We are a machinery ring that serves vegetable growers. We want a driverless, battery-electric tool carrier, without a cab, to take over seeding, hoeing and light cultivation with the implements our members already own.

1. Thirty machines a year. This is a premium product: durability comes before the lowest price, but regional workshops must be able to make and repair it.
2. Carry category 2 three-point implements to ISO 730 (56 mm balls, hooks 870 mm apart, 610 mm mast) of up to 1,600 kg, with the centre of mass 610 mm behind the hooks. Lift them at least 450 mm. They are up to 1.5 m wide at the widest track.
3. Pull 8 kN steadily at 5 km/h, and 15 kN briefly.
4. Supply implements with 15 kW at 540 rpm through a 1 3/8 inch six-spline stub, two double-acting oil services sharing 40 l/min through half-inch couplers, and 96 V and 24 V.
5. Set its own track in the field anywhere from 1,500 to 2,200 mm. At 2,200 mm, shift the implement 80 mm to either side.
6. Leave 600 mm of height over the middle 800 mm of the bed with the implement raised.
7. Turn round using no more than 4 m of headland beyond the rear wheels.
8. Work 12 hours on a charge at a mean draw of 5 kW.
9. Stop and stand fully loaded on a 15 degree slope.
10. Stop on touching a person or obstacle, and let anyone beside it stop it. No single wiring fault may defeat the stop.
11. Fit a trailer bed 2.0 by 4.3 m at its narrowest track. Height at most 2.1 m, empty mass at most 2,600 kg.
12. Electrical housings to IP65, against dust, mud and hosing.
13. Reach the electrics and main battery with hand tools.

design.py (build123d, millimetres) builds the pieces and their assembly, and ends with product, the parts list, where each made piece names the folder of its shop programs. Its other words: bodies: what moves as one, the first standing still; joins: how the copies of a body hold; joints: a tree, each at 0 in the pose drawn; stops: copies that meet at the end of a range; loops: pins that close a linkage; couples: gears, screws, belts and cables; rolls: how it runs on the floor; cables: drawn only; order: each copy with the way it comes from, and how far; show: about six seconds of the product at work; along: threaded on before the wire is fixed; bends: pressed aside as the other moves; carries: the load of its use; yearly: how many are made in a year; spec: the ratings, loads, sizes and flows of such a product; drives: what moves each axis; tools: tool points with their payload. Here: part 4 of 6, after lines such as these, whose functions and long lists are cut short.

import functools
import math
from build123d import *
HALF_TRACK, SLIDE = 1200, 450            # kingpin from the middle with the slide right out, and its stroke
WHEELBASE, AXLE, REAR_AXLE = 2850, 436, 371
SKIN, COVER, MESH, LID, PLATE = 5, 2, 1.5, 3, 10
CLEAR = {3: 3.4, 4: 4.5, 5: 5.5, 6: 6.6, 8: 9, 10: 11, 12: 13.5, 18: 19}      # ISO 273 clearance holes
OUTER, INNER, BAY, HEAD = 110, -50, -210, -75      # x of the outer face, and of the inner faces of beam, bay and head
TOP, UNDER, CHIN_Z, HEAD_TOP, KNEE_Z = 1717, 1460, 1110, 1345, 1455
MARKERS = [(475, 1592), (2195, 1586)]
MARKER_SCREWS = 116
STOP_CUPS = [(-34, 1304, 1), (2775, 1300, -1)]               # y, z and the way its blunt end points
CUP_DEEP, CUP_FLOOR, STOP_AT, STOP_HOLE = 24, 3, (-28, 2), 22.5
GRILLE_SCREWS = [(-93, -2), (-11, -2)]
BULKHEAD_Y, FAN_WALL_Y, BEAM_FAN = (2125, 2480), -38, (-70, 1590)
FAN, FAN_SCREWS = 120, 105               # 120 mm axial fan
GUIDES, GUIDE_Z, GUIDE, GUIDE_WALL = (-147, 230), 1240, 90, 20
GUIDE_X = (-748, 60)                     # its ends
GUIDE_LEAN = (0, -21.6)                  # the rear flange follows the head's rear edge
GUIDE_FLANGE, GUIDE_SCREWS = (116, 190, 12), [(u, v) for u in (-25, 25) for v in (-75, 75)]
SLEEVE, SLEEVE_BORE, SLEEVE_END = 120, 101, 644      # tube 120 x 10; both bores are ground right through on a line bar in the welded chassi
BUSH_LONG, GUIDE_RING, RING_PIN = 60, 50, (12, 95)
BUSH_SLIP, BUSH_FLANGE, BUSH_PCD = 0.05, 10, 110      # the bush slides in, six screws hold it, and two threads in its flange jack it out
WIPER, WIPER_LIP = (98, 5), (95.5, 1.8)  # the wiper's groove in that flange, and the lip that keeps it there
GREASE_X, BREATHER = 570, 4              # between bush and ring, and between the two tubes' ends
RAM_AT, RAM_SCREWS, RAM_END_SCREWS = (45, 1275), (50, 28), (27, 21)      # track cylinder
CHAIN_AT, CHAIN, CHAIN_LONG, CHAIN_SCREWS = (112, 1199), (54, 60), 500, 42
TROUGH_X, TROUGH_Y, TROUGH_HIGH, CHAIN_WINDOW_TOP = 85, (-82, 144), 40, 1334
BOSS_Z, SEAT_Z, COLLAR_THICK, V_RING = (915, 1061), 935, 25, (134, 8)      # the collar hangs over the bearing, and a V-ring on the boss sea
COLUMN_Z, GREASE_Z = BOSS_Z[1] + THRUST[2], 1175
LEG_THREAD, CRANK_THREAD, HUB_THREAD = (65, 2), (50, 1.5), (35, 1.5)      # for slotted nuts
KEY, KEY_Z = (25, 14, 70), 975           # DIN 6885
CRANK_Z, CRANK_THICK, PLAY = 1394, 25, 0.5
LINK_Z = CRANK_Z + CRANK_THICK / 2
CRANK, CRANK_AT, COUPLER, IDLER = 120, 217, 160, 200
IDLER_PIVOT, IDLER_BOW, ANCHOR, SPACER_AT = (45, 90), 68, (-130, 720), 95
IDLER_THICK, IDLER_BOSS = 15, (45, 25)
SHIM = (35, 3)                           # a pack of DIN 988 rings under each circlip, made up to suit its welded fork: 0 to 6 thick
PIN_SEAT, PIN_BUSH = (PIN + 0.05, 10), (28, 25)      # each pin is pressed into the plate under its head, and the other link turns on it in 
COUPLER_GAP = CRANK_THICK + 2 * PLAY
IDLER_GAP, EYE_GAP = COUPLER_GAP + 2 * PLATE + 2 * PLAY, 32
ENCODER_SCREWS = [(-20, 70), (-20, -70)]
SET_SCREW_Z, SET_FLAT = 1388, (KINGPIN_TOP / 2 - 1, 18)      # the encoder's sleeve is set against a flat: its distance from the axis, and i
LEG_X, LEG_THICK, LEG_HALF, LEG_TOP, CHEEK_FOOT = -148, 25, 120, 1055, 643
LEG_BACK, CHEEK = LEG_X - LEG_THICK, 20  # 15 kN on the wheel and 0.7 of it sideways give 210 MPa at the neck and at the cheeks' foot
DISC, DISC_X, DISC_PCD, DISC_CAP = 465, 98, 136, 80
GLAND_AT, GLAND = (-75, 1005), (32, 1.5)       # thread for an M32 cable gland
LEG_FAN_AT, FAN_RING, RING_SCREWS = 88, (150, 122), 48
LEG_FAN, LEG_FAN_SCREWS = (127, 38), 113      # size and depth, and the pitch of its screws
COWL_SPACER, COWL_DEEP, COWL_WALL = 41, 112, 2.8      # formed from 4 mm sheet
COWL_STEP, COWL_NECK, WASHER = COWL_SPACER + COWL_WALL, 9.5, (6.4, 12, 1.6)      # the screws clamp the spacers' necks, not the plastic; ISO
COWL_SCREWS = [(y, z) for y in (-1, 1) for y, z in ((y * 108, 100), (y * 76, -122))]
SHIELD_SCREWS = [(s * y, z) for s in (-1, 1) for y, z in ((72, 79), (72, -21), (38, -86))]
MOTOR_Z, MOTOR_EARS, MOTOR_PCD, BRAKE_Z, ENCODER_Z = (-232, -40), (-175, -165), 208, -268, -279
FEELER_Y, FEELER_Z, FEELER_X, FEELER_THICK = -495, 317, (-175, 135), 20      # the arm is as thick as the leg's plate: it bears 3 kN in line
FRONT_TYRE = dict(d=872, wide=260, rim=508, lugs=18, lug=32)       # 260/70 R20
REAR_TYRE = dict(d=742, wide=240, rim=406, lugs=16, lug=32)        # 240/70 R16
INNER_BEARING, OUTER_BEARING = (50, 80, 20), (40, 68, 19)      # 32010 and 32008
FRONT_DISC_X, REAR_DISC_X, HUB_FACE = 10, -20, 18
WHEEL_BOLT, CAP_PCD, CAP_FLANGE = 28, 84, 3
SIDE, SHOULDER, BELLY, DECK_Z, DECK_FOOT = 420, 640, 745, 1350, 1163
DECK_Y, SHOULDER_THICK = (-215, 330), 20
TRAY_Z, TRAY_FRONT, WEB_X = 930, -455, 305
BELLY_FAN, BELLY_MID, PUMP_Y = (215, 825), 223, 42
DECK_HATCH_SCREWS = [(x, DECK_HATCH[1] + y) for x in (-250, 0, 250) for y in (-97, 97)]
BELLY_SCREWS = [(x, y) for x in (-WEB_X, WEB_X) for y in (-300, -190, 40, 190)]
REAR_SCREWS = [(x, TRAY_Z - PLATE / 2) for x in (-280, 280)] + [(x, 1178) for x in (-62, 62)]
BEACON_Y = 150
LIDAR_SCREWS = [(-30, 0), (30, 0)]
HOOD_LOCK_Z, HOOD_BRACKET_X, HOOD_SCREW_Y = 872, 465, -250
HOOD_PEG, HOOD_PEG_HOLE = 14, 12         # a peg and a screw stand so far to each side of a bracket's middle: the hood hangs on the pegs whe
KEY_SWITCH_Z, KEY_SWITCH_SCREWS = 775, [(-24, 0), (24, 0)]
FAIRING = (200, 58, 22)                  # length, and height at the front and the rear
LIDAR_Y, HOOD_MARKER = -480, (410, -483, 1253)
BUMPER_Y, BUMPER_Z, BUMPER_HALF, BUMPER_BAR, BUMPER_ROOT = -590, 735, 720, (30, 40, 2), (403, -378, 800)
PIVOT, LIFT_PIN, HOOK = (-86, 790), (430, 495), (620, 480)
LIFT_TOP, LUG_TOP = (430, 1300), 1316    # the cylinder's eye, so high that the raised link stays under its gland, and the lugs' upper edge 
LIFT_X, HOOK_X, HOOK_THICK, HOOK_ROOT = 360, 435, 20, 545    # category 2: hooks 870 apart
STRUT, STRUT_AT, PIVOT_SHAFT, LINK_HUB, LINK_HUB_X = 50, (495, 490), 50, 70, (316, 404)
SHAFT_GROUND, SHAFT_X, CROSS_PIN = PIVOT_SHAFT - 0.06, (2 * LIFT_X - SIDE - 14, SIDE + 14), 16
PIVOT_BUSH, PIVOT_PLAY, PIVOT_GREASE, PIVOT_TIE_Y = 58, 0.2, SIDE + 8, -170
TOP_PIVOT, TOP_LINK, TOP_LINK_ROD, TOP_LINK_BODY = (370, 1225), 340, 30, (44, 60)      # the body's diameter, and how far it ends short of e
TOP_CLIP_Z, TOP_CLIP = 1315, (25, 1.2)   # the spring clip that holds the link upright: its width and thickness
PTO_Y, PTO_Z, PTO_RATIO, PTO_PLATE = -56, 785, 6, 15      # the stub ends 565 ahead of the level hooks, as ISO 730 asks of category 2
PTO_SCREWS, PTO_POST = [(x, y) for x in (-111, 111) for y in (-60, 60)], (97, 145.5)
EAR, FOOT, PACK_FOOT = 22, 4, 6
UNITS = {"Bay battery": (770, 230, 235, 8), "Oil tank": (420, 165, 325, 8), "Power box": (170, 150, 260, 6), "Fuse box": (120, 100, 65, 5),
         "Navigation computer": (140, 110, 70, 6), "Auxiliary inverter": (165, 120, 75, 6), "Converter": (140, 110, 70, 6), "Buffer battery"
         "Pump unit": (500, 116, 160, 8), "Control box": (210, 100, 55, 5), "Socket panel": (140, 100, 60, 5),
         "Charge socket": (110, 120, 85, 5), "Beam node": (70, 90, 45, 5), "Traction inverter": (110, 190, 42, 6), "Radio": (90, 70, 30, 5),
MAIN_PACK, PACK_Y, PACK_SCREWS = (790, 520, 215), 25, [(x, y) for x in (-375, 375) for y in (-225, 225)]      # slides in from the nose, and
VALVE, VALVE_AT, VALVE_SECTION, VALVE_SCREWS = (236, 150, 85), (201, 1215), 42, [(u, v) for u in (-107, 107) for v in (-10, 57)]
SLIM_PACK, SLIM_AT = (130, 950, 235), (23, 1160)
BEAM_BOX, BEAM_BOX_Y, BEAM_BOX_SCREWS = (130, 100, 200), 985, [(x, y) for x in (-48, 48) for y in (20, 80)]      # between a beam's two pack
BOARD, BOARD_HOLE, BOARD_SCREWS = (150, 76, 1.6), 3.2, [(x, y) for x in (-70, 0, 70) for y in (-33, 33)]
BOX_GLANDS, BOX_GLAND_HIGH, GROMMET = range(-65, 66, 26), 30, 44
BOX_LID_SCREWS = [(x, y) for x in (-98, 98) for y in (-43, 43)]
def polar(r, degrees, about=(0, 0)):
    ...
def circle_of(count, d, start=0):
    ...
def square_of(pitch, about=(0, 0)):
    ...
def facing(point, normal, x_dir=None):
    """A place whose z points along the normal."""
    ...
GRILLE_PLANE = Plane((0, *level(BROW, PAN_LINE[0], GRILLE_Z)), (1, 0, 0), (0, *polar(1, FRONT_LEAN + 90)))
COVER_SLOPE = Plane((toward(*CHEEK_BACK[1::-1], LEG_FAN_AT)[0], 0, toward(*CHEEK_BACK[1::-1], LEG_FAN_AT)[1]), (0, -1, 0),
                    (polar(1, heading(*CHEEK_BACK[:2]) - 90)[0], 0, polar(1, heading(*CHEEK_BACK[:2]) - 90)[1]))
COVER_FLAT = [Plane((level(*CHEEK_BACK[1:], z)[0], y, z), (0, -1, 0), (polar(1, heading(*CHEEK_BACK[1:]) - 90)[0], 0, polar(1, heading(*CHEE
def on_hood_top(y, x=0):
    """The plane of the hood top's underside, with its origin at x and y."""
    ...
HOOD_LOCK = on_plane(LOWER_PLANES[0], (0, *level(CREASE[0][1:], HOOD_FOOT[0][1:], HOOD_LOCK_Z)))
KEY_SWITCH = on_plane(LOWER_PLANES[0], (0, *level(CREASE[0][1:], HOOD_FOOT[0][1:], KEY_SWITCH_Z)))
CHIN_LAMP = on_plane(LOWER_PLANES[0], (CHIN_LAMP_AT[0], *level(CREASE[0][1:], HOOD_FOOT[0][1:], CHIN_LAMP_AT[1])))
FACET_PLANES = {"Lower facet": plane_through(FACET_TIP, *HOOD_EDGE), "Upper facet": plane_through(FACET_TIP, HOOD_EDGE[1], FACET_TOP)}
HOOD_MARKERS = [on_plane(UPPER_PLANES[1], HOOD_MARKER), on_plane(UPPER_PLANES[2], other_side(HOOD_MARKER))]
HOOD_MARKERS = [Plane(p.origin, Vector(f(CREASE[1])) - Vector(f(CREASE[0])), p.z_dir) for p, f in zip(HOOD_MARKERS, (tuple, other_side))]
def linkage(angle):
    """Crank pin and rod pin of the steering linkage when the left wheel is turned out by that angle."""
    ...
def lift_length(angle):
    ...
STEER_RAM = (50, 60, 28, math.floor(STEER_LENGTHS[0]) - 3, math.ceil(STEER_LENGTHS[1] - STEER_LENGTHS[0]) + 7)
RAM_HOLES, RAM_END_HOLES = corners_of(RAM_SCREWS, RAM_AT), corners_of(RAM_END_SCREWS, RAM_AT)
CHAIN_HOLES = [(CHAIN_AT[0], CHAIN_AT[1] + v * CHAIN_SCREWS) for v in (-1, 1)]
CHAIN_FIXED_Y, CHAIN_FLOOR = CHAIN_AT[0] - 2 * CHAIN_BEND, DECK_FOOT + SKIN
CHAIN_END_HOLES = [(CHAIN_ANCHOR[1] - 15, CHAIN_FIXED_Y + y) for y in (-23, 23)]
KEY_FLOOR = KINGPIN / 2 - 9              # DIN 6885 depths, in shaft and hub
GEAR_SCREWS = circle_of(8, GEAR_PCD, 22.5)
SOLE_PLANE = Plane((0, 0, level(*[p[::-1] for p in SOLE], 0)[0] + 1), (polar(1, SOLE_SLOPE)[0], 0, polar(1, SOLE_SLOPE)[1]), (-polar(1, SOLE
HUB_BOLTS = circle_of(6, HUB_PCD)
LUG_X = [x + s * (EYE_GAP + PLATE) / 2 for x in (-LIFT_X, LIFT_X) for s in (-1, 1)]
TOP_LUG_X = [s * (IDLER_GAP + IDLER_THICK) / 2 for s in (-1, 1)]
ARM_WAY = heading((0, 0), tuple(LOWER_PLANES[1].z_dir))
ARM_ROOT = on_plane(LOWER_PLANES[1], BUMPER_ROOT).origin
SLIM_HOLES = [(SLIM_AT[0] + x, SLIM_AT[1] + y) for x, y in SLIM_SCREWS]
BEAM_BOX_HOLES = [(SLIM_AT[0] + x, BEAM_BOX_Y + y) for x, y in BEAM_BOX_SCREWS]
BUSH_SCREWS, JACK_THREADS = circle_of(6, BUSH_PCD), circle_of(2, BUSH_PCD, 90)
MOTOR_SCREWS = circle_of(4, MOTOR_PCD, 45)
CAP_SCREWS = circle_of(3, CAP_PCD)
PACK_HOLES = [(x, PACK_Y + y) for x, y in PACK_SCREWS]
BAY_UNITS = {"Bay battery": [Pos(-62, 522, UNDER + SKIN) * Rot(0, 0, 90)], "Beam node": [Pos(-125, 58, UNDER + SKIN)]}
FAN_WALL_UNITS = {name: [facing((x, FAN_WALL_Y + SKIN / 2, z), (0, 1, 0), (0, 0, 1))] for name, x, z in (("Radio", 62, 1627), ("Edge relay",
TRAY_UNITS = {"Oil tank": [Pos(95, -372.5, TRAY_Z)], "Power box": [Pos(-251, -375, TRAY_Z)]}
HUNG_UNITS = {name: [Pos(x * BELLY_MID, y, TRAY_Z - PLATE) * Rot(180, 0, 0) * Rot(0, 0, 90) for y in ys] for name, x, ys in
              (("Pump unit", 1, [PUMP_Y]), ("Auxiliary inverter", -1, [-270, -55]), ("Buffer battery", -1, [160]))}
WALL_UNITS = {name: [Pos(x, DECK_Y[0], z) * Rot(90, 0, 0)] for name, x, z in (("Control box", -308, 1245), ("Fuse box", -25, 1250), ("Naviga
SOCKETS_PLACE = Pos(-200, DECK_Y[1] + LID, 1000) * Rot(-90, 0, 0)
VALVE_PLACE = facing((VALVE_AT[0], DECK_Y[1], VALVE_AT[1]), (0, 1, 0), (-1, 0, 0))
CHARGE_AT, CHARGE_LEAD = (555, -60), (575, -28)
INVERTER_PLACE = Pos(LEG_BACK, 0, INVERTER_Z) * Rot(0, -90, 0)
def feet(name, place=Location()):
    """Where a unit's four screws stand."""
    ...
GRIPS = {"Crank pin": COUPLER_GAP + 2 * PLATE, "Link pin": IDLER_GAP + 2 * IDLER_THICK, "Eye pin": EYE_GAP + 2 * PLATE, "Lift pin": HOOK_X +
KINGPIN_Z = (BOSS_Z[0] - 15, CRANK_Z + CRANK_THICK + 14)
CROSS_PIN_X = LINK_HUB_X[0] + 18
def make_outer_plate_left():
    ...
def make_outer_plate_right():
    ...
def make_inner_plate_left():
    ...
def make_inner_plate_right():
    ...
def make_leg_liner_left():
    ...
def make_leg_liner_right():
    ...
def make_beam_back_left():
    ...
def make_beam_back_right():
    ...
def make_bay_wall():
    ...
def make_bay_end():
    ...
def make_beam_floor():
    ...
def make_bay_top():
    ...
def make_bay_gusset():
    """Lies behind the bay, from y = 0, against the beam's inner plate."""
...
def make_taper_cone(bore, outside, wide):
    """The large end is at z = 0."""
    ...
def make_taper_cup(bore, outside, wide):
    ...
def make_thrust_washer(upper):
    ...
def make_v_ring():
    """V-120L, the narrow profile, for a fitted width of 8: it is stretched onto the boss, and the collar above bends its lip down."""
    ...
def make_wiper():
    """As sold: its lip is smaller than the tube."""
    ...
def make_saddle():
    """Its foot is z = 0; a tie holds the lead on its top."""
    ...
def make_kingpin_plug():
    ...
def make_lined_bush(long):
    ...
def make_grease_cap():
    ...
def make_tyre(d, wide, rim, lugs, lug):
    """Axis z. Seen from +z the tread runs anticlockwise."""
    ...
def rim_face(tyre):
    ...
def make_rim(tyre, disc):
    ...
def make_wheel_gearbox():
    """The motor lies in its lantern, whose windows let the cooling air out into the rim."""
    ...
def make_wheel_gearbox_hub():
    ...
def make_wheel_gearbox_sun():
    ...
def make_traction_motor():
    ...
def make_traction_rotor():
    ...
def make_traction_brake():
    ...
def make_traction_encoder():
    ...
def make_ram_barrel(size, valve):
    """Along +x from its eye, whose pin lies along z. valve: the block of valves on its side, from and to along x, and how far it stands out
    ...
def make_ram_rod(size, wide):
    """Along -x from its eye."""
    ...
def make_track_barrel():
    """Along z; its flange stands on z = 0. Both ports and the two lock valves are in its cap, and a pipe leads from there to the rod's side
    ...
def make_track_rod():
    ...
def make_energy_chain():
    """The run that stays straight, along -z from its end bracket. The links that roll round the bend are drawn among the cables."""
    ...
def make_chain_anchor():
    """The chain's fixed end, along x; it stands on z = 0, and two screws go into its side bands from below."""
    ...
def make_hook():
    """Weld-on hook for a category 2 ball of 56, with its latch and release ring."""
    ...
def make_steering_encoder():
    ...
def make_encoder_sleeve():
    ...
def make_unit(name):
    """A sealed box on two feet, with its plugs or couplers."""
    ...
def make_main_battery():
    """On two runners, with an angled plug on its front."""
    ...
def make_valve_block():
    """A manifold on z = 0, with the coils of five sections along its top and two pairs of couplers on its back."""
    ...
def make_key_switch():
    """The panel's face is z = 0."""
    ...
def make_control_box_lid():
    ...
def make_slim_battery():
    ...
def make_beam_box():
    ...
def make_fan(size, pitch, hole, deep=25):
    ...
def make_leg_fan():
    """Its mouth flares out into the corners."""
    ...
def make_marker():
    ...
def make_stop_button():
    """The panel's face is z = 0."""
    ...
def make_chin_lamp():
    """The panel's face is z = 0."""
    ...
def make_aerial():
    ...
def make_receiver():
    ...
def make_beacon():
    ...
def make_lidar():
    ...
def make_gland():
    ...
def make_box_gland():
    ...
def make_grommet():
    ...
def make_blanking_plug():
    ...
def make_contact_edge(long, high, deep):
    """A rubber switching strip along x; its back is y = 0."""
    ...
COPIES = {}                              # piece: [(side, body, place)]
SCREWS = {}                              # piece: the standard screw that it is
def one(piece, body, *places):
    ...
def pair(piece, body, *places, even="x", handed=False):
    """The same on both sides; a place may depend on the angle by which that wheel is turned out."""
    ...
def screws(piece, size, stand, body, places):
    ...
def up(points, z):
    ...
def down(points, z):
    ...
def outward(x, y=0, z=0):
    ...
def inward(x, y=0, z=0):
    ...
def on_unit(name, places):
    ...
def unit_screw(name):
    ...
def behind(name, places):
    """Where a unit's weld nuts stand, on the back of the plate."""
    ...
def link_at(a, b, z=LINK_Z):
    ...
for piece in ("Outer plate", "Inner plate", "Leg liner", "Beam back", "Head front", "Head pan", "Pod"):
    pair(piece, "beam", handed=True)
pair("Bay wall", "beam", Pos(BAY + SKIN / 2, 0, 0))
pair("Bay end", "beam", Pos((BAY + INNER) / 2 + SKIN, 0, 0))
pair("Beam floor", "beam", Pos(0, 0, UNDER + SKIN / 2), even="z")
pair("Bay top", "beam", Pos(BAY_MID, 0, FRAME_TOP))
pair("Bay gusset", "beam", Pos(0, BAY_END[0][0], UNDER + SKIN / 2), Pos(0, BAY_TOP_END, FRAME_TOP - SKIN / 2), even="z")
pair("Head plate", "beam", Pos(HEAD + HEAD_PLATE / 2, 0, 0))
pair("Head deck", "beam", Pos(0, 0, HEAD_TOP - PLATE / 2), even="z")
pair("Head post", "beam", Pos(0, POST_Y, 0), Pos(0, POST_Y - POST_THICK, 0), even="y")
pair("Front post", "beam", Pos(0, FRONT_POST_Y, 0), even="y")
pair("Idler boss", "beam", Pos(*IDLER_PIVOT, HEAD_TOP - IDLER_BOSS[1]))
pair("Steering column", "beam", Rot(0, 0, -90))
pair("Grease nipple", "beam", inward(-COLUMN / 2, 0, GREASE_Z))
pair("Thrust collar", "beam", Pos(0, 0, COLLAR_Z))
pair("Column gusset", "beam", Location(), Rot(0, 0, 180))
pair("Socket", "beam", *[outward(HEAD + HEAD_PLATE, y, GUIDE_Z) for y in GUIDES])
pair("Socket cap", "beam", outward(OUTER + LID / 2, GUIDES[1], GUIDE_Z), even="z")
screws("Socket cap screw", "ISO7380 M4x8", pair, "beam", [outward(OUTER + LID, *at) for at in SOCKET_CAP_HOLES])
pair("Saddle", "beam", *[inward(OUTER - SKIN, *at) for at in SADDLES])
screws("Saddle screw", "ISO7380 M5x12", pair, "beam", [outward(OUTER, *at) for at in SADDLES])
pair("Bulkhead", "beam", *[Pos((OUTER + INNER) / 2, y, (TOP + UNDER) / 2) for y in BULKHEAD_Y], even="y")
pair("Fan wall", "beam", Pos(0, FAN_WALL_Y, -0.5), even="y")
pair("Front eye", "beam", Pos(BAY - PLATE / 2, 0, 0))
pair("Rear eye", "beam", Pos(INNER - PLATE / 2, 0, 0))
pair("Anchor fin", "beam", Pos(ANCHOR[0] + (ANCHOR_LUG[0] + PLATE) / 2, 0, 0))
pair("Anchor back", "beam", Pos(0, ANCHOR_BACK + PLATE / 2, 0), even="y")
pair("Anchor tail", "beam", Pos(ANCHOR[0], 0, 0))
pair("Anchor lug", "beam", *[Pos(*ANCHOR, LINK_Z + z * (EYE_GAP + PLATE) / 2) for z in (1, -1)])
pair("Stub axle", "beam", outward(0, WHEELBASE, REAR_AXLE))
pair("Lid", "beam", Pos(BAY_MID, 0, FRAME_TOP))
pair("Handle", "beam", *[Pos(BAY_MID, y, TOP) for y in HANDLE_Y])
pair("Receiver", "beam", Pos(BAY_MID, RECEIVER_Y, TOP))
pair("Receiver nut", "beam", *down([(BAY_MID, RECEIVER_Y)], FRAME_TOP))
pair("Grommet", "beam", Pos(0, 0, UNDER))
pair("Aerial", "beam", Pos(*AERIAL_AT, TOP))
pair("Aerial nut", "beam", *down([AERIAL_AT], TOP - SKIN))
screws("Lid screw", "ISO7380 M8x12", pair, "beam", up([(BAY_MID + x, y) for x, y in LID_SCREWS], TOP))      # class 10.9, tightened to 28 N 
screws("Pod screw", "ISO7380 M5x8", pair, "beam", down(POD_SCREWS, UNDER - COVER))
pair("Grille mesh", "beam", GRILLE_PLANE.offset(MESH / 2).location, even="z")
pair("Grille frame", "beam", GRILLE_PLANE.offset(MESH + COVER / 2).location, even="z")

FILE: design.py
screws("Grille screw", "ISO7380 M5x10", pair, "beam", [GRILLE_PLANE.location * Pos(u, v, MESH + COVER) for u, v in GRILLE_SCREWS])
pair("Side marker", "beam", *[outward(OUTER, *at) for at in MARKERS])
screws("Side marker screw", "ISO7380 M4x12", pair, "beam", [outward(OUTER + 6, y + u * MARKER_SCREWS / 2, z) for y, z in MARKERS for u in (-1, 1)])
STOP_SEATS = [(y + way * STOP_AT[0], z + STOP_AT[1]) for y, z, way in STOP_CUPS]
pair("Stop button", "beam", *[outward(OUTER - CUP_DEEP, *at) for at in STOP_SEATS])
pair("Stop button nut", "beam", *[inward(OUTER - CUP_DEEP - CUP_FLOOR, *at) for at in STOP_SEATS])
for piece, deep in (("Stop cup wall", CUP_DEEP / 2), ("Stop cup floor", CUP_DEEP + CUP_FLOOR / 2)):
    pair(piece, "beam", *[facing((OUTER - deep, y, z), (way, 0, 0), (0, way, 0)) for y, z, way in STOP_CUPS], even="z")
FAN_PLACE = facing((BEAM_FAN[0], FAN_WALL_Y + SKIN / 2, BEAM_FAN[1] - 0.5), (0, 1, 0), (1, 0, 0))
pair("Bay fan", "beam", FAN_PLACE * Rot(0, 0, 90), even="y")
screws("Bay fan screw", "ISO4762 M4x30", pair, "beam", [FAN_PLACE * Pos(u, v, 25) for u, v in square_of(FAN_SCREWS)])
for name, places in {**BAY_UNITS, **FAN_WALL_UNITS}.items():
    pair(name, "beam", *places)
    screws(f"{name} screw", unit_screw(name), pair, "beam", on_unit(name, places))
pair("Bay battery nut", "beam", *behind("Bay battery", BAY_UNITS["Bay battery"]))
pair("Slim battery", "beam", Pos(*SLIM_AT, UNDER + SKIN))
screws("Slim battery screw", "ISO7380 M8x16", pair, "beam", down(SLIM_HOLES, UNDER))
pair("Beam box", "beam", Pos(SLIM_AT[0], BEAM_BOX_Y, UNDER + SKIN))
screws("Beam box screw", "ISO7380 M6x16", pair, "beam", down(BEAM_BOX_HOLES, UNDER))

# track slide
pair("Guide tube", "beam", *[outward(0, y, GUIDE_Z) for y in GUIDES])
pair("Guide flange", "beam", *[outward(HEAD, y, GUIDE_Z) * Rot(0, 0, lean) for y, lean in zip(GUIDES, GUIDE_LEAN)])
screws("Guide screw", "ISO4762 M12x25", pair, "beam", [inward(HEAD - GUIDE_FLANGE[2], at.position.X, at.position.Y) for at in guide_screws()])
pair("Energy chain", "beam", outward(HEAD, *CHAIN_AT))
screws("Chain screw", "ISO4762 M6x16", pair, "beam", [inward(HEAD - 3, *at) for at in CHAIN_HOLES])
pair("Guide ring", "beam", *[outward(GUIDE_X[0], y, GUIDE_Z) for y in GUIDES])
pair("Ring pin", "beam", *[facing((GUIDE_X[0] + GUIDE_RING / 2, y - RING_PIN[1] / 2, GUIDE_Z), (0, 1, 0)) for y in GUIDES])
pair("Track rod", "beam", outward(SHOULDER - HALF_TRACK, *RAM_AT))
screws("Track rod screw", "ISO4762 M12x25", pair, "beam", [inward(HEAD - 12, *at) for at in RAM_END_HOLES])
pair("Track barrel", "frame", outward(SHOULDER, *RAM_AT), even="y")
screws("Track barrel screw", "ISO4762 M12x30", pair, "frame", [outward(SHOULDER + PLATE, *at) for at in RAM_HOLES])
pair("Guide bush", "frame", *[outward(SLEEVE_END, y, GUIDE_Z) for y in GUIDES])

screws("Bush screw", "ISO7380 M5x20", pair, "frame", [outward(SLEEVE_END + BUSH_FLANGE, y + u, GUIDE_Z + v) for y in GUIDES for u, v in BUSH_SCREWS])
pair("Grease nipple", "frame", *down([(GREASE_X, y) for y in GUIDES], GUIDE_Z - SLEEVE / 2), *down([(x, PIVOT[0]) for x in (PIVOT_GREASE, 2 * LIFT_X - PIVOT_GREASE)], PIVOT[1] - LINK_HUB / 2))
pair("Wiper", "frame", *[outward(SLEEVE_END + BUSH_FLANGE - WIPER_LIP[1] - WIPER[1], y, GUIDE_Z) for y in GUIDES])
one("Guide sleeve", "frame", *[outward(0, y, GUIDE_Z) for y in GUIDES])
pair("Chain trough", "frame", Pos(0, sum(TROUGH_Y) / 2, 0), even="y")
pair("Chain anchor", "frame", Pos(0, CHAIN_FIXED_Y, CHAIN_FLOOR), even="y")
screws("Chain anchor screw", "ISO7380 M6x16", pair, "frame", down(CHAIN_END_HOLES, DECK_FOOT))

# steering
pair("Lower kingpin bush", "beam", Pos(0, 0, COLUMN_Z + 1))
pair("Upper kingpin bush", "beam", Pos(0, 0, HEAD_TOP))
pair("Thrust housing washer", "beam", Pos(0, 0, BOSS_Z[1]))
pair("Thrust shaft washer", "leg", Pos(0, 0, BOSS_Z[1]))
pair("Steering encoder", "beam", Pos(0, 0, HEAD_TOP), even="y")
screws("Encoder screw", "ISO4762 M5x12", pair, "beam", up(ENCODER_SCREWS, HEAD_TOP + FOOT))
pair("Encoder sleeve", "leg", Pos(0, 0, HEAD_TOP), even="y")
screws("Sleeve screw", "ISO4026 M5x6", pair, "leg", [inward(-SET_FLAT[0] - 6, 0, SET_SCREW_Z)])
pair("V-ring", "leg", Pos(0, 0, LEG_TOP))
pair("Kingpin plug", "leg", Pos(0, 0, KINGPIN_Z[0]))
pair("Kingpin", "leg", even="y")
pair("Kingpin key", "leg", Pos(KEY_FLOOR, 0, KEY_Z), even="y")
pair("Leg nut", "leg", *down([(0, 0)], BOSS_Z[0]))
pair("Crank nut", "leg", Pos(0, 0, CRANK_Z + CRANK_THICK))
pair("Steering crank", "leg", Pos(0, 0, LINK_Z), even="z")
pair("Coupler plate", "coupler", *[lambda turn, z=z: link_at(*linkage(turn), LINK_Z + z * (COUPLER_GAP + PLATE) / 2) for z in (-1, 1)], even="z")
pair("Link bush", "leg", Pos(*polar(CRANK, CRANK_AT), LINK_Z))
pair("Coupler bush", "coupler", *[lambda turn, z=z: Pos(*linkage(turn)[1], LINK_Z + z * (COUPLER_GAP + PLATE) / 2) for z in (-1, 1)])
pair("Link bush", "idler", *up([IDLER_PIVOT], HEAD_TOP + 2 * PLAY + PIN_BUSH[1] / 2), *up([IDLER_PIVOT], UNDER - 2 * PLAY - PIN_BUSH[1] / 2))
pair("Coupler spacer", "coupler", lambda turn: link_at(*linkage(turn)) * Pos(SPACER_AT, 0, 0))
pair("Idler plate", "idler", *[lambda turn, z=z: link_at(IDLER_PIVOT, linkage(turn)[1], LINK_Z + z * (IDLER_GAP + IDLER_THICK) / 2) for z in (-1, 1)], even="z")
pair("Idler hub", "idler", Pos(*IDLER_PIVOT))
pair("Idler screw", "beam", Pos(*IDLER_PIVOT, HEAD_TOP))
pair("Steering barrel", "steering barrel", lambda turn: link_at(ANCHOR, linkage(turn)[1]), even="z")
pair("Steering rod", "steering rod", lambda turn: link_at(ANCHOR, linkage(turn)[1]) * Pos(math.dist(ANCHOR, linkage(turn)[1]), 0, 0), even="z")


def pinned(piece, stand, body, place):
    """A headed pin, with its shims and circlip at the far end."""
    stand(piece, body, place)
    for name, at in ((f"{piece} shim", Pos(0, 0, GRIPS[piece])), (f"{piece} circlip", Pos(0, 0, GRIPS[piece] + SHIM[1] + 0.3))):
        stand(name, body, (lambda turn: place(turn) * at) if callable(place) else place * at)


pinned("Link pin", pair, "idler", lambda turn: Pos(*linkage(turn)[1], LINK_Z - GRIPS["Link pin"] / 2))
pinned("Crank pin", pair, "coupler", lambda turn: Pos(*linkage(turn)[0], LINK_Z - GRIPS["Crank pin"] / 2))
pinned("Eye pin", pair, "beam", Pos(*ANCHOR, LINK_Z - GRIPS["Eye pin"] / 2))

# front legs
for piece in ("Leg boss", "Leg top", "Leg nose", "Leg cover"):
    pair(piece, "leg", even="y")
pair("Leg plate", "leg", Pos(LEG_X - LEG_THICK / 2, 0, 0))
pair("Leg cheek", "leg", *[Pos(0, y * (LEG_HALF + CHEEK / 2), 0) for y in (-1, 1)], even="y")
pair("Leg sole", "leg", SOLE_PLANE.location, even="y")
pair("Cover bar", "leg", *[Pos(0, -p.origin.Y, 0) * p.location for p in COVER_FLAT[1:]])
pair("Feeler arm", "leg", Pos(LEG_X - LEG_THICK / 2, 0, 0))
pair("Feeler bar", "leg", Pos(sum(FEELER_X) / 2, FEELER_Y - FEELER_THICK / 2, FEELER_Z))
pair("Feeler edge", "leg", Pos(sum(FEELER_X) / 2, FEELER_Y - FEELER_THICK, FEELER_Z))
pair("Gland", "leg", facing((GLAND_AT[0], LEG_HALF + CHEEK, GLAND_AT[1]), (0, 1, 0), (1, 0, 0)))
pair("Blanking plug", "leg", facing((GLAND_AT[0], -LEG_HALF - CHEEK, GLAND_AT[1]), (0, -1, 0), (1, 0, 0)))
screws("Leg cover screw", "ISO7380 M5x8", pair, "leg", [p.offset(COVER).location for p in COVER_FLAT])
pair("Fan ring", "leg", COVER_SLOPE.offset(COVER).location)
pair("Leg fan", "leg", COVER_SLOPE.offset(-LEG_FAN[1]).location * Rot(0, 0, 90), even="y")
screws("Leg fan screw", "ISO7380 M4x12", pair, "leg", [COVER_SLOPE.location * p for p in up(square_of(LEG_FAN_SCREWS), COVER)])
pair("Fan ring nut", "leg", *[COVER_SLOPE.location * p for p in down(square_of(2 * RING_SCREWS), 0)])
screws("Fan ring screw", "ISO7380 M4x8", pair, "leg", [COVER_SLOPE.location * Pos(u, v, 2 * COVER) for u, v in square_of(2 * RING_SCREWS)])
pair("Traction inverter", "leg", INVERTER_PLACE, even="y")
screws("Traction inverter screw", "ISO4762 M6x16", pair, "leg", on_unit("Traction inverter", [INVERTER_PLACE]))
COWL_PLACE = inward(LEG_BACK, 0, AXLE)
pair("Motor cowl", "leg", COWL_PLACE)
pair("Cowl spacer", "leg", *[COWL_PLACE * Pos(*at) for at in COWL_SCREWS])
pair("Cowl washer", "leg", *[COWL_PLACE * Pos(*at, COWL_STEP) for at in COWL_SCREWS])
screws("Cowl screw", "ISO7380 M6x55", pair, "leg", [COWL_PLACE * Pos(*at, COWL_STEP + WASHER[2]) for at in COWL_SCREWS])
pair("Shield frame", "leg", COWL_PLACE * Pos(0, 0, COWL_DEEP))
screws("Shield screw", "ISO7380 M4x10", pair, "leg", [COWL_PLACE * Pos(*at, COWL_DEEP + COVER) for at in SHIELD_SCREWS])
pair("Shield nut", "leg", *[COWL_PLACE * p for p in down(SHIELD_SCREWS, COWL_DEEP - COWL_WALL)])

# wheels
FRONT_HUB, REAR_HUB = outward(0, 0, AXLE), outward(0, WHEELBASE, REAR_AXLE)
for piece in ("Wheel gearbox", "Traction motor", "Traction brake", "Traction encoder"):
    pair(piece, "leg", FRONT_HUB)
for piece in ("Traction rotor", "Wheel gearbox sun"):
    pair(piece, "rotor", FRONT_HUB)
screws("Gearbox screw", "ISO4762 M12x40", pair, "leg", [FRONT_HUB * Pos(*at, LEG_X + 18) for at in GEAR_SCREWS])
screws("Motor screw", "ISO4762 M6x20", pair, "leg", [FRONT_HUB * p for p in down(MOTOR_SCREWS, MOTOR_EARS[0])])
pair("Wheel gearbox hub", "front wheel", FRONT_HUB)
pair("Front rim", "front wheel", FRONT_HUB)
pair("Front tyre", "front wheel", FRONT_HUB, even="z")
pair("Front trim ring", "front wheel", FRONT_HUB * Pos(0, 0, rim_face(FRONT_TYRE)))
pair("Front wheel bolt", "front wheel", *[FRONT_HUB * Pos(*at, FRONT_DISC_X + PLATE) for at in HUB_BOLTS])
pair("Wheel disc", "front wheel", FRONT_HUB * Pos(0, 0, DISC_X))
screws("Disc screw", "ISO4017 M10x16", pair, "front wheel", [FRONT_HUB * Pos(*at, DISC_X + COVER) for at in circle_of(4, DISC_PCD)])
pair("Rear hub", "rear wheel", REAR_HUB, even="y")
pair("Rear rim", "rear wheel", REAR_HUB)
pair("Rear tyre", "rear wheel", REAR_HUB, even="z")
pair("Rear trim ring", "rear wheel", REAR_HUB * Pos(0, 0, rim_face(REAR_TYRE)))
pair("Rear wheel bolt", "rear wheel", *[REAR_HUB * Pos(*at, REAR_DISC_X + PLATE) for at in HUB_BOLTS])
for name, place in (("Inner", Pos(0, 0, -100)), ("Outer", Pos(0, 0, 9) * Rot(180, 0, 0))):
    pair(f"{name} bearing cone", "beam", REAR_HUB * place)
    pair(f"{name} bearing cup", "rear wheel", REAR_HUB * place)
pair("Hub seal", "rear wheel", REAR_HUB * Pos(0, 0, -114))
pair("Hub nut", "beam", REAR_HUB * Pos(0, 0, 9))
pair("Grease cap", "rear wheel", REAR_HUB * Pos(0, 0, HUB_FACE), even="y")
screws("Grease cap screw", "ISO4762 M5x12", pair, "rear wheel", [REAR_HUB * Pos(*at, HUB_FACE + CAP_FLANGE) for at in CAP_SCREWS])

# body
for piece in ("Tray", "Deck", "Chin", "Belly pan", "Rear cover", "Deck hatch", "Hood skirt", "Hood waist", "Hood brow", "Hood top", "Hood mesh"):
    one(piece, "frame")
pair("Chassis plate", "frame", Pos(SIDE - PLATE / 2, 0, 0))
pair("Shoulder plate", "frame", Pos(SHOULDER - SHOULDER_THICK / 2, 0, 0))
pair("Shoulder floor", "frame", Pos(0, 0, DECK_FOOT + SKIN / 2), even="z")
pair("Web", "frame", Pos(WEB_X, 0, 0))
pair("Pivot tie", "frame", Pos(0, PIVOT_TIE_Y, 0), even="y")
pair("Belly end", "frame", Pos(0, DECK_Y[1] - SKIN / 2, 0), even="y")
pair("Side panel", "frame", handed=True)
for piece, plane in FACET_PLANES.items():
    pair(piece, "frame", plane.offset(COVER / 2).location, even="z")
pair("Take-off post", "frame", Pos(0, PTO_Y - PTO_PLATE / 2, 0), even="y")
one("Take-off guard", "frame")
one("Lift lug", "frame", *[Pos(x, 0, 0) for x in LUG_X])
one("Top link lug", "frame", *[Pos(x, 0, 0) for x in TOP_LUG_X])
for piece in ("Pivot boss", "Pivot bush"):
    pair(piece, "frame", outward(0, *PIVOT), inward(2 * LIFT_X, *PIVOT))
pair("Hood bracket", "frame", Pos(HOOD_BRACKET_X, 0, 0))
pair("Bumper arm", "frame", Pos(ARM_ROOT.X, ARM_ROOT.Y, 0) * Rot(0, 0, ARM_WAY), even="y")
one("Bumper bar", "frame", Pos(0, BUMPER_Y, BUMPER_Z))
one("Bumper edge", "frame", Pos(0, BUMPER_Y - BUMPER_BAR[0] / 2, BUMPER_Z))
screws("Belly screw", "ISO7380 M6x12", one, "frame", down(BELLY_SCREWS, BELLY))
screws("Rear cover screw", "ISO7380 M5x12", one, "frame", [facing((x, DECK_Y[1] + LID, z), (0, 1, 0)) for x, z in REAR_SCREWS])
screws("Hatch screw", "ISO7380 M5x8", one, "frame", up(DECK_HATCH_SCREWS, DECK_Z + COVER))
one("Beacon", "frame", Pos(0, BEACON_Y, DECK_Z))
one("Beacon nut", "frame", *down([(0, BEACON_Y)], DECK_Z - SKIN))
screws("Hood screw", "ISO7380 M5x8", one, "frame", [on_hood_top(HOOD_SCREW_Y, x * (HOOD_BRACKET_X + HOOD_PEG)).offset(COVER).location for x in (-1, 1)])
screws("Hood peg", "ISO4762 M5x8", one, "frame", [on_hood_top(HOOD_SCREW_Y, x * (HOOD_BRACKET_X - HOOD_PEG)).location for x in (-1, 1)])
one("Key switch", "frame", KEY_SWITCH.location)
screws("Key switch screw", "ISO7380 M4x8", one, "frame", [KEY_SWITCH.location * Pos(*at, 3) for at in KEY_SWITCH_SCREWS])
one("Chin lamp", "frame", CHIN_LAMP.location)
one("Chin lamp nut", "frame", CHIN_LAMP.offset(-SKIN).location * Rot(180, 0, 0))
screws("Hood lock", "ISO7380 M8x16", one, "frame", [HOOD_LOCK.offset(COVER).location])
one("Hood lock nut", "frame", HOOD_LOCK.offset(-SKIN).location * Rot(180, 0, 0))
one("Lidar", "frame", on_hood_top(LIDAR_Y).offset(COVER).location)
screws("Lidar screw", "ISO4762 M5x10", one, "frame", [on_hood_top(LIDAR_Y).location * p for p in down(LIDAR_SCREWS, 0)])
FAIRING_FOOT = on_hood_top(LIDAR_Y + 50).offset(COVER)
one("Lidar fairing", "frame", FAIRING_FOOT.location * Rot(-math.degrees(math.atan2(FAIRING[1] - FAIRING[2], FAIRING[0])), 0, 0) * Pos(0, 0, FAIRING[1]))
one("Hood marker", "frame", *[p.offset(COVER).location for p in HOOD_MARKERS])
screws("Hood marker screw", "ISO7380 M4x12", one, "frame", [p.location * Pos(u * MARKER_SCREWS / 2, 0, COVER + 6) for p in HOOD_MARKERS for u in (-1, 1)])
one("Hood marker nut", "frame", *[p.location * at for p in HOOD_MARKERS for at in down([(u * MARKER_SCREWS / 2, 0) for u in (-1, 1)], 0)])
CHARGE_PLACE = Pos(-CHARGE_AT[0], CHARGE_AT[1], DECK_FOOT) * Rot(180, 0, 90)
BODY_UNITS = {**TRAY_UNITS, **HUNG_UNITS, **WALL_UNITS, "Socket panel": [SOCKETS_PLACE], "Charge socket": [CHARGE_PLACE]}
for name, places in BODY_UNITS.items():
    one(name, "frame", *places)
    screws(f"{name} screw", unit_screw(name), one, "frame", on_unit(name, places))
one("Socket panel nut", "frame", *[foot * Pos(0, 0, -LID) * Rot(180, 0, 0) for foot in feet("Socket panel", SOCKETS_PLACE)])
one("Main battery", "frame", Pos(0, PACK_Y, TRAY_Z))
screws("Main battery screw", "ISO4762 M10x25", one, "frame", down(PACK_HOLES, TRAY_Z - PLATE))
pair("Valve block", "frame", VALVE_PLACE)
screws("Valve block screw", "ISO4762 M8x100", pair, "frame", [VALVE_PLACE * Pos(*at, VALVE[2]) for at in VALVE_SCREWS])
pair("Valve pad", "frame", *[VALVE_PLACE * Pos(u, 0, -SKIN) for u, _ in VALVE_SCREWS[::2]])
BELLY_FAN_PLACE = facing((-BELLY_FAN[0], DECK_Y[1], BELLY_FAN[1]), (0, 1, 0), (1, 0, 0))
one("Belly fan", "frame", BELLY_FAN_PLACE * Pos(0, 0, -SKIN - 25))
screws("Belly fan screw", "ISO7380 M4x12", one, "frame", [BELLY_FAN_PLACE * Pos(*at) for at in square_of(2 * RING_SCREWS)])
BOX_PLACE = WALL_UNITS["Control box"][0]
BOARD_PLACE = BOX_PLACE * Pos(0, 0, FOOT + 8)
one("Stop board", "frame", BOARD_PLACE)
screws("Board screw", "ISO4762 M3x8", one, "frame", [BOARD_PLACE * Pos(*at, BOARD[2]) for at in BOARD_SCREWS])
one("Box gland", "frame", *[BOX_PLACE * facing((x, -UNITS["Control box"][1] / 2, BOX_GLAND_HIGH), (0, -1, 0)) for x in BOX_GLANDS])
one("Control box lid", "frame", BOX_PLACE * Pos(0, 0, UNITS["Control box"][2]))
screws("Box lid screw", "ISO4762 M4x12", one, "frame", [BOX_PLACE * Pos(*at, UNITS["Control box"][2] + FOOT) for at in BOX_LID_SCREWS])

# hitch and power take-off
pair("Pivot shaft", "link", outward(0, *PIVOT))
pair("Lower link", "link", handed=True)
pair("Link hub", "link", outward(0, *PIVOT))
pair("Cross pin", "link", Pos(CROSS_PIN_X, PIVOT[0], PIVOT[1] - LINK_HUB / 2))
pair("Hook strut", "link", outward(0, *STRUT_AT))
pair("Link boss", "link", outward(0, *LIFT_PIN))
pair("Hook boss", "link", outward(0, *LIFT_PIN))
pair("Hook plate", "link", Pos(HOOK_X, 0, 0))
pair("Hook", "link", Pos(HOOK_X, 0, 0))
LIFT_PLACE = facing((LIFT_X, *LIFT_TOP), (1, 0, 0), (0, 0, -1))
pair("Lift barrel", "lift barrel", LIFT_PLACE, even="z")
pair("Lift rod", "lift rod", LIFT_PLACE * Pos(lift_length(0), 0, 0), even="z")
pinned("Lift pin", pair, "link", inward(HOOK_X + HOOK_THICK / 2, *LIFT_PIN))
pinned("Eye pin", pair, "frame", inward(LIFT_X + GRIPS["Eye pin"] / 2, *LIFT_TOP))
pinned("Link pin", one, "frame", outward(-GRIPS["Link pin"] / 2, *TOP_PIVOT))
one("Top link ball", "frame", outward(0, *TOP_PIVOT))
one("Top link", "top link", facing((0, *TOP_PIVOT), (1, 0, 0), (0, 0, -1)))
CLIP_PLACE = facing((0, DECK_Y[1], TOP_CLIP_Z), (0, 1, 0), (1, 0, 0))
one("Top link clip", "frame", CLIP_PLACE)
screws("Clip screw", "ISO7380 M5x8", one, "frame", [CLIP_PLACE * Pos(0, 0, TOP_CLIP[1])])
PTO_PLACE = facing((0, PTO_Y, PTO_Z), (0, 1, 0), (1, 0, 0))
one("Take-off case", "frame", PTO_PLACE)
one("Take-off rotor", "take-off rotor", PTO_PLACE)
one("Take-off shaft", "take-off", PTO_PLACE)
screws("Take-off screw", "ISO4762 M12x30", one, "frame", [PTO_PLACE * Pos(u, v, 14) for u, v in PTO_SCREWS])


def placed(piece, shape=None):
    shape = shape or make_screw(SCREWS[piece])
    return [place * shape for _, _, place in COPIES[piece]]


if __name__ == "__main__":
    assembly = Compound(children=[
        *placed("Outer plate right", make_outer_plate_right()),  # Outer plate right
        *placed("Outer plate left", make_outer_plate_left()),  # Outer plate left
        *placed("Inner plate right", make_inner_plate_right()),  # Inner plate right
        *placed("Inner plate left", make_inner_plate_left()),  # Inner plate left
        *placed("Leg liner right", make_leg_liner_right()),  # Leg liner right
        *placed("Leg liner left", make_leg_liner_left()),  # Leg liner left
        *placed("Beam back right", make_beam_back_right()),  # Beam back right
        *placed("Beam back left", make_beam_back_left()),  # Beam back left
        *placed("Head front right", make_head_front_right()),  # Head front right
        *placed("Head front left", make_head_front_left()),  # Head front left
        *placed("Head pan right", make_head_pan_right()),  # Head pan right
        *placed("Head pan left", make_head_pan_left()),  # Head pan left
        *placed("Pod right", make_pod_right()),  # Pod right
        *placed("Pod left", make_pod_left()),  # Pod left
        *placed("Bay wall", make_bay_wall()),  # Bay wall
        *placed("Bay end", make_bay_end()),  # Bay end
        *placed("Beam floor", make_beam_floor()),  # Beam floor
        *placed("Bay top", make_bay_top()),  # Bay top
        *placed("Bay gusset", make_bay_gusset()),  # Bay gusset
        *placed("Head plate", make_head_plate()),  # Head plate
        *placed("Head deck", make_head_deck()),  # Head deck
        *placed("Head post", make_head_post()),  # Head post
        *placed("Front post", make_front_post()),  # Front post
        *placed("Idler boss", make_idler_boss()),  # Idler boss
        *placed("Steering column", make_steering_column()),  # Steering column
        *placed("Grease nipple", make_grease_nipple()),  # Grease nipple
        *placed("Column gusset", make_column_gusset()),  # Column gusset
        *placed("Socket", make_socket()),  # Socket
        *placed("Socket cap", make_socket_cap()),  # Socket cap
        *placed("Socket cap screw"),  # Socket cap screw
        *placed("Saddle", make_saddle()),  # Saddle
        *placed("Saddle screw"),  # Saddle screw
        *placed("Bulkhead", make_bulkhead()),  # Bulkhead
        *placed("Fan wall", make_fan_wall()),  # Fan wall
        *placed("Front eye", make_front_eye()),  # Front eye
        *placed("Rear eye", make_rear_eye()),  # Rear eye
        *placed("Anchor fin", make_anchor_fin()),  # Anchor fin
        *placed("Anchor back", make_anchor_back()),  # Anchor back
        *placed("Anchor tail", make_anchor_tail()),  # Anchor tail
        *placed("Anchor lug", make_anchor_lug()),  # Anchor lug
        *placed("Stub axle", make_stub_axle()),  # Stub axle
        *placed("Lid", make_lid()),  # Lid
        *placed("Handle", make_handle()),  # Handle
        *placed("Receiver", make_receiver()),  # Receiver
        *placed("Receiver nut", make_nut(16, 24, 8)),  # Receiver nut
        *placed("Grommet", make_grommet()),  # Grommet
        *placed("Aerial", make_aerial()),  # Aerial
        *placed("Aerial nut", make_weld_nut(12)),  # Aerial nut
        *placed("Lid screw"),  # Lid screw
        *placed("Pod screw"),  # Pod screw
        *placed("Grille mesh", make_grille_mesh()),  # Grille mesh
        *placed("Grille frame", make_grille_frame()),  # Grille frame
        *placed("Grille screw"),  # Grille screw
        *placed("Side marker", make_marker()),  # Side marker
        *placed("Side marker screw"),  # Side marker screw
        *placed("Stop button", make_stop_button()),  # Stop button
        *placed("Stop button nut", make_nut(22, 28, 7)),  # Stop button nut
        *placed("Stop cup wall", make_stop_cup_wall()),  # Stop cup wall
        *placed("Stop cup floor", make_stop_cup_floor()),  # Stop cup floor
        *placed("Bay fan", make_fan(FAN, FAN_SCREWS, CLEAR[4])),  # Bay fan
        *placed("Bay fan screw"),  # Bay fan screw
        *placed("Bay battery", make_unit("Bay battery")),  # Bay battery
        *placed("Bay battery screw"),  # Bay battery screw
        *placed("Beam node", make_unit("Beam node")),  # Beam node
        *placed("Beam node screw"),  # Beam node screw
        *placed("Bay battery nut", make_weld_nut(8)),  # Bay battery nut
        *placed("Slim battery", make_slim_battery()),  # Slim battery
        *placed("Slim battery screw"),  # Slim battery screw
        *placed("Beam box", make_beam_box()),  # Beam box
        *placed("Beam box screw"),  # Beam box screw
        *placed("Radio", make_unit("Radio")),  # Radio
        *placed("Radio screw"),  # Radio screw
        *placed("Edge relay", make_unit("Edge relay")),  # Edge relay
        *placed("Edge relay screw"),  # Edge relay screw
        *placed("Guide tube", make_guide_tube()),  # Guide tube
        *placed("Guide flange", make_guide_flange()),  # Guide flange
        *placed("Guide screw"),  # Guide screw
        *placed("Energy chain", make_energy_chain()),  # Energy chain
        *placed("Chain screw"),  # Chain screw

        *placed("Track rod", make_track_rod()),  # Track rod
        *placed("Track rod screw"),  # Track rod screw
        *placed("Track barrel", make_track_barrel()),  # Track barrel
        *placed("Track barrel screw"),  # Track barrel screw
        *placed("Guide ring", make_guide_ring()),  # Guide ring
        *placed("Ring pin", make_dowel(*RING_PIN)),  # Ring pin
        *placed("Chain trough", make_chain_trough()),  # Chain trough
        *placed("Chain anchor", make_chain_anchor()),  # Chain anchor
        *placed("Chain anchor screw"),  # Chain anchor screw
        *placed("Guide bush", make_guide_bush()),  # Guide bush
        *placed("Bush screw"),  # Bush screw
        *placed("Wiper", make_wiper()),  # Wiper
        *placed("Guide sleeve", make_guide_sleeve()),  # Guide sleeve
        *placed("Lower kingpin bush", make_lower_kingpin_bush()),  # Lower kingpin bush
        *placed("Upper kingpin bush", make_upper_kingpin_bush()),  # Upper kingpin bush
        *placed("Thrust housing washer", make_thrust_washer(True)),  # Thrust housing washer
        *placed("Thrust shaft washer", make_thrust_washer(False)),  # Thrust shaft washer
        *placed("Steering encoder", make_steering_encoder()),  # Steering encoder
        *placed("Encoder screw"),  # Encoder screw
        *placed("Encoder sleeve", make_encoder_sleeve()),  # Encoder sleeve
        *placed("Sleeve screw"),  # Sleeve screw
        *placed("V-ring", make_v_ring()),  # V-ring
        *placed("Kingpin plug", make_kingpin_plug()),  # Kingpin plug
        *placed("Kingpin", make_kingpin()),  # Kingpin
        *placed("Kingpin key", make_key()),  # Kingpin key
        *placed("Leg nut", make_slotted_nut(LEG_THREAD[0], 85, 12)),  # Leg nut
        *placed("Crank nut", make_slotted_nut(CRANK_THREAD[0], 70, 11)),  # Crank nut
        *placed("Steering crank", make_steering_crank()),  # Steering crank
        *placed("Coupler plate", make_coupler_plate()),  # Coupler plate
        *placed("Coupler spacer", make_coupler_spacer()),  # Coupler spacer
        *placed("Link bush", make_lined_bush(PIN_BUSH[1])),  # Link bush
        *placed("Coupler bush", make_lined_bush(PLATE)),  # Coupler bush
        *placed("Idler plate", make_idler_plate()),  # Idler plate
        *placed("Idler hub", make_idler_hub()),  # Idler hub
        *placed("Idler screw", make_idler_screw()),  # Idler screw
        *placed("Steering barrel", make_ram_barrel(STEER_RAM, (60, 170, 72))),  # Steering barrel
        *placed("Steering rod", make_ram_rod(STEER_RAM, CRANK_THICK)),  # Steering rod
        *placed("Link pin", make_link_pin()),  # Link pin
        *placed("Link pin shim", make_shim()),  # Link pin shim
        *placed("Link pin circlip", make_circlip()),  # Link pin circlip
        *placed("Crank pin", make_crank_pin()),  # Crank pin
        *placed("Crank pin shim", make_shim()),  # Crank pin shim
        *placed("Crank pin circlip", make_circlip()),  # Crank pin circlip
        *placed("Eye pin", make_eye_pin()),  # Eye pin
        *placed("Eye pin shim", make_shim()),  # Eye pin shim
        *placed("Eye pin circlip", make_circlip()),  # Eye pin circlip
        *placed("Leg boss", make_leg_boss()),  # Leg boss
        *placed("Leg top", make_leg_top()),  # Leg top
        *placed("Leg nose", make_leg_nose()),  # Leg nose
        *placed("Leg cover", make_leg_cover()),  # Leg cover
        *placed("Leg plate", make_leg_plate()),  # Leg plate
        *placed("Leg cheek", make_leg_cheek()),  # Leg cheek
        *placed("Leg sole", make_leg_sole()),  # Leg sole
        *placed("Thrust collar", make_thrust_collar()),  # Thrust collar
        *placed("Cover bar", make_cover_bar()),  # Cover bar
        *placed("Feeler arm", make_feeler_arm()),  # Feeler arm
        *placed("Feeler bar", make_feeler_bar()),  # Feeler bar
        *placed("Feeler edge", make_contact_edge(FEELER_X[1] - FEELER_X[0], 48, 110)),  # Feeler edge
        *placed("Gland", make_gland()),  # Gland
        *placed("Blanking plug", make_blanking_plug()),  # Blanking plug
        *placed("Leg cover screw"),  # Leg cover screw
        *placed("Fan ring", make_fan_ring()),  # Fan ring
        *placed("Leg fan", make_leg_fan()),  # Leg fan
        *placed("Fan ring screw"),  # Fan ring screw
        *placed("Fan ring nut", make_nut(4, 7, 3.2)),  # Fan ring nut
        *placed("Leg fan screw"),  # Leg fan screw
        *placed("Traction inverter", make_unit("Traction inverter")),  # Traction inverter
        *placed("Traction inverter screw"),  # Traction inverter screw
        *placed("Motor cowl", make_motor_cowl()),  # Motor cowl
        *placed("Cowl spacer", make_cowl_spacer()),  # Cowl spacer
        *placed("Cowl washer", ring(*WASHER[:2], (0, WASHER[2]))),  # Cowl washer
        *placed("Cowl screw"),  # Cowl screw
        *placed("Shield frame", make_shield_frame()),  # Shield frame
        *placed("Shield screw"),  # Shield screw
        *placed("Shield nut", make_nut(4, 7, 3.2)),  # Shield nut
        *placed("Wheel gearbox", make_wheel_gearbox()),  # Wheel gearbox
        *placed("Traction motor", make_traction_motor()),  # Traction motor
        *placed("Traction brake", make_traction_brake()),  # Traction brake
        *placed("Traction encoder", make_traction_encoder()),  # Traction encoder
        *placed("Traction rotor", make_traction_rotor()),  # Traction rotor
        *placed("Wheel gearbox sun", make_wheel_gearbox_sun()),  # Wheel gearbox sun
        *placed("Gearbox screw"),  # Gearbox screw
        *placed("Motor screw"),  # Motor screw
        *placed("Wheel gearbox hub", make_wheel_gearbox_hub()),  # Wheel gearbox hub
        *placed("Front rim", make_rim(FRONT_TYRE, FRONT_DISC_X)),  # Front rim
        *placed("Front tyre", make_tyre(**FRONT_TYRE)),  # Front tyre
        *placed("Front trim ring", make_front_trim_ring()),  # Front trim ring
        *placed("Front wheel bolt", make_wheel_bolt()),  # Front wheel bolt
        *placed("Wheel disc", make_wheel_disc()),  # Wheel disc
        *placed("Disc screw"),  # Disc screw
        *placed("Rear hub", make_rear_hub()),  # Rear hub
        *placed("Rear rim", make_rim(REAR_TYRE, REAR_DISC_X)),  # Rear rim
        *placed("Rear tyre", make_tyre(**REAR_TYRE)),  # Rear tyre
        *placed("Rear trim ring", make_rear_trim_ring()),  # Rear trim ring
        *placed("Rear wheel bolt", make_wheel_bolt()),  # Rear wheel bolt
        *placed("Inner bearing cone", make_taper_cone(*INNER_BEARING)),  # Inner bearing cone
        *placed("Inner bearing cup", make_taper_cup(*INNER_BEARING)),  # Inner bearing cup
        *placed("Outer bearing cone", make_taper_cone(*OUTER_BEARING)),  # Outer bearing cone
        *placed("Outer bearing cup", make_taper_cup(*OUTER_BEARING)),  # Outer bearing cup
        *placed("Hub seal", ring(60, 85, (0, 10))),  # Hub seal
        *placed("Hub nut", make_slotted_nut(HUB_THREAD[0], 52, 8)),  # Hub nut
        *placed("Grease cap", make_grease_cap()),  # Grease cap
        *placed("Grease cap screw"),  # Grease cap screw
        *placed("Tray", make_tray()),  # Tray
        *placed("Deck", make_deck()),  # Deck
        *placed("Chin", make_chin()),  # Chin
        *placed("Belly pan", make_belly_pan()),  # Belly pan
        *placed("Rear cover", make_rear_cover()),  # Rear cover
        *placed("Deck hatch", make_deck_hatch()),  # Deck hatch
        *placed("Hood skirt", make_hood_skirt()),  # Hood skirt
        *placed("Hood waist", make_hood_waist()),  # Hood waist
        *placed("Hood brow", make_hood_brow()),  # Hood brow
        *placed("Hood top", make_hood_top()),  # Hood top
        *placed("Hood mesh", make_hood_mesh()),  # Hood mesh
        *placed("Chassis plate", make_chassis_plate()),  # Chassis plate
        *placed("Shoulder plate", make_shoulder_plate()),  # Shoulder plate
        *placed("Shoulder floor", make_shoulder_floor()),  # Shoulder floor
        *placed("Web", make_web()),  # Web
        *placed("Pivot tie", make_pivot_tie()),  # Pivot tie
        *placed("Belly end", make_belly_end()),  # Belly end
        *placed("Side panel right", make_side_panel_right()),  # Side panel right
        *placed("Side panel left", make_side_panel_left()),  # Side panel left
        *placed("Lower facet", make_lower_facet()),  # Lower facet
        *placed("Upper facet", make_upper_facet()),  # Upper facet
        *placed("Take-off post", make_take_off_post()),  # Take-off post
        *placed("Take-off guard", make_take_off_guard()),  # Take-off guard
        *placed("Lift lug", make_lift_lug()),  # Lift lug
        *placed("Top link lug", make_top_link_lug()),  # Top link lug
        *placed("Pivot boss", make_pivot_boss()),  # Pivot boss
        *placed("Pivot bush", make_pivot_bush()),  # Pivot bush
        *placed("Hood bracket", make_hood_bracket()),  # Hood bracket
        *placed("Bumper arm", make_bumper_arm()),  # Bumper arm
        *placed("Bumper bar", make_bumper_bar()),  # Bumper bar
        *placed("Bumper edge", make_contact_edge(2 * BUMPER_HALF, 40, 110)),  # Bumper edge
        *placed("Belly screw"),  # Belly screw
        *placed("Rear cover screw"),  # Rear cover screw
        *placed("Hatch screw"),  # Hatch screw
        *placed("Beacon", make_beacon()),  # Beacon
        *placed("Beacon nut", make_weld_nut(12)),  # Beacon nut
        *placed("Hood screw"),  # Hood screw
        *placed("Hood peg"),  # Hood peg
        *placed("Key switch", make_key_switch()),  # Key switch
        *placed("Key switch screw"),  # Key switch screw
        *placed("Chin lamp", make_chin_lamp()),  # Chin lamp
        *placed("Chin lamp nut", make_nut(22, 28, 7)),  # Chin lamp nut
        *placed("Hood lock"),  # Hood lock
        *placed("Hood lock nut", make_weld_nut(8)),  # Hood lock nut
        *placed("Lidar", make_lidar()),  # Lidar
        *placed("Lidar screw"),  # Lidar screw
        *placed("Lidar fairing", make_lidar_fairing()),  # Lidar fairing
        *placed("Hood marker", make_marker()),  # Hood marker
        *placed("Hood marker screw"),  # Hood marker screw
        *placed("Hood marker nut", make_nut(4, 7, 3.2)),  # Hood marker nut
        *placed("Main battery", make_main_battery()),  # Main battery
        *placed("Main battery screw"),  # Main battery screw
        *placed("Oil tank", make_unit("Oil tank")),  # Oil tank
        *placed("Oil tank screw"),  # Oil tank screw
        *placed("Power box", make_unit("Power box")),  # Power box
        *placed("Power box screw"),  # Power box screw
        *placed("Fuse box", make_unit("Fuse box")),  # Fuse box
        *placed("Fuse box screw"),  # Fuse box screw
        *placed("Navigation computer", make_unit("Navigation computer")),  # Navigation computer
        *placed("Navigation computer screw"),  # Navigation computer screw
        *placed("Pump unit", make_unit("Pump unit")),  # Pump unit
        *placed("Pump unit screw"),  # Pump unit screw
        *placed("Auxiliary inverter", make_unit("Auxiliary inverter")),  # Auxiliary inverter
        *placed("Auxiliary inverter screw"),  # Auxiliary inverter screw
        *placed("Converter", make_unit("Converter")),  # Converter
        *placed("Converter screw"),  # Converter screw
        *placed("Buffer battery", make_unit("Buffer battery")),  # Buffer battery
        *placed("Buffer battery screw"),  # Buffer battery screw
        *placed("Control box", make_unit("Control box")),  # Control box
        *placed("Control box screw"),  # Control box screw
        *placed("Valve block", make_valve_block()),  # Valve block
        *placed("Valve block screw"),  # Valve block screw
        *placed("Socket panel", make_unit("Socket panel")),  # Socket panel
        *placed("Socket panel screw"),  # Socket panel screw
        *placed("Socket panel nut", make_nut(5, 8, 4.7)),  # Socket panel nut
        *placed("Belly fan", make_fan(FAN - 8, 2 * RING_SCREWS, 4)),  # Belly fan
        *placed("Belly fan screw"),  # Belly fan screw
        *placed("Charge socket", make_unit("Charge socket")),  # Charge socket
        *placed("Charge socket screw"),  # Charge socket screw
        *placed("Valve pad", make_valve_pad()),  # Valve pad
        *placed("Stop board", make_stop_board()),  # Stop board
        *placed("Board screw"),  # Board screw
        *placed("Box gland", make_box_gland()),  # Box gland
        *placed("Control box lid", make_control_box_lid()),  # Control box lid
        *placed("Box lid screw"),  # Box lid screw
        *placed("Pivot shaft", make_pivot_shaft()),  # Pivot shaft
        *placed("Lower link right", make_lower_link_right()),  # Lower link right
        *placed("Lower link left", make_lower_link_left()),  # Lower link left
        *placed("Link hub", make_link_hub()),  # Link hub
        *placed("Cross pin", make_dowel(CROSS_PIN, LINK_HUB)),  # Cross pin
        *placed("Hook strut", make_hook_strut()),  # Hook strut
        *placed("Link boss", make_link_boss()),  # Link boss
        *placed("Hook boss", make_hook_boss()),  # Hook boss
        *placed("Hook plate", make_hook_plate()),  # Hook plate
        *placed("Hook", make_hook()),  # Hook
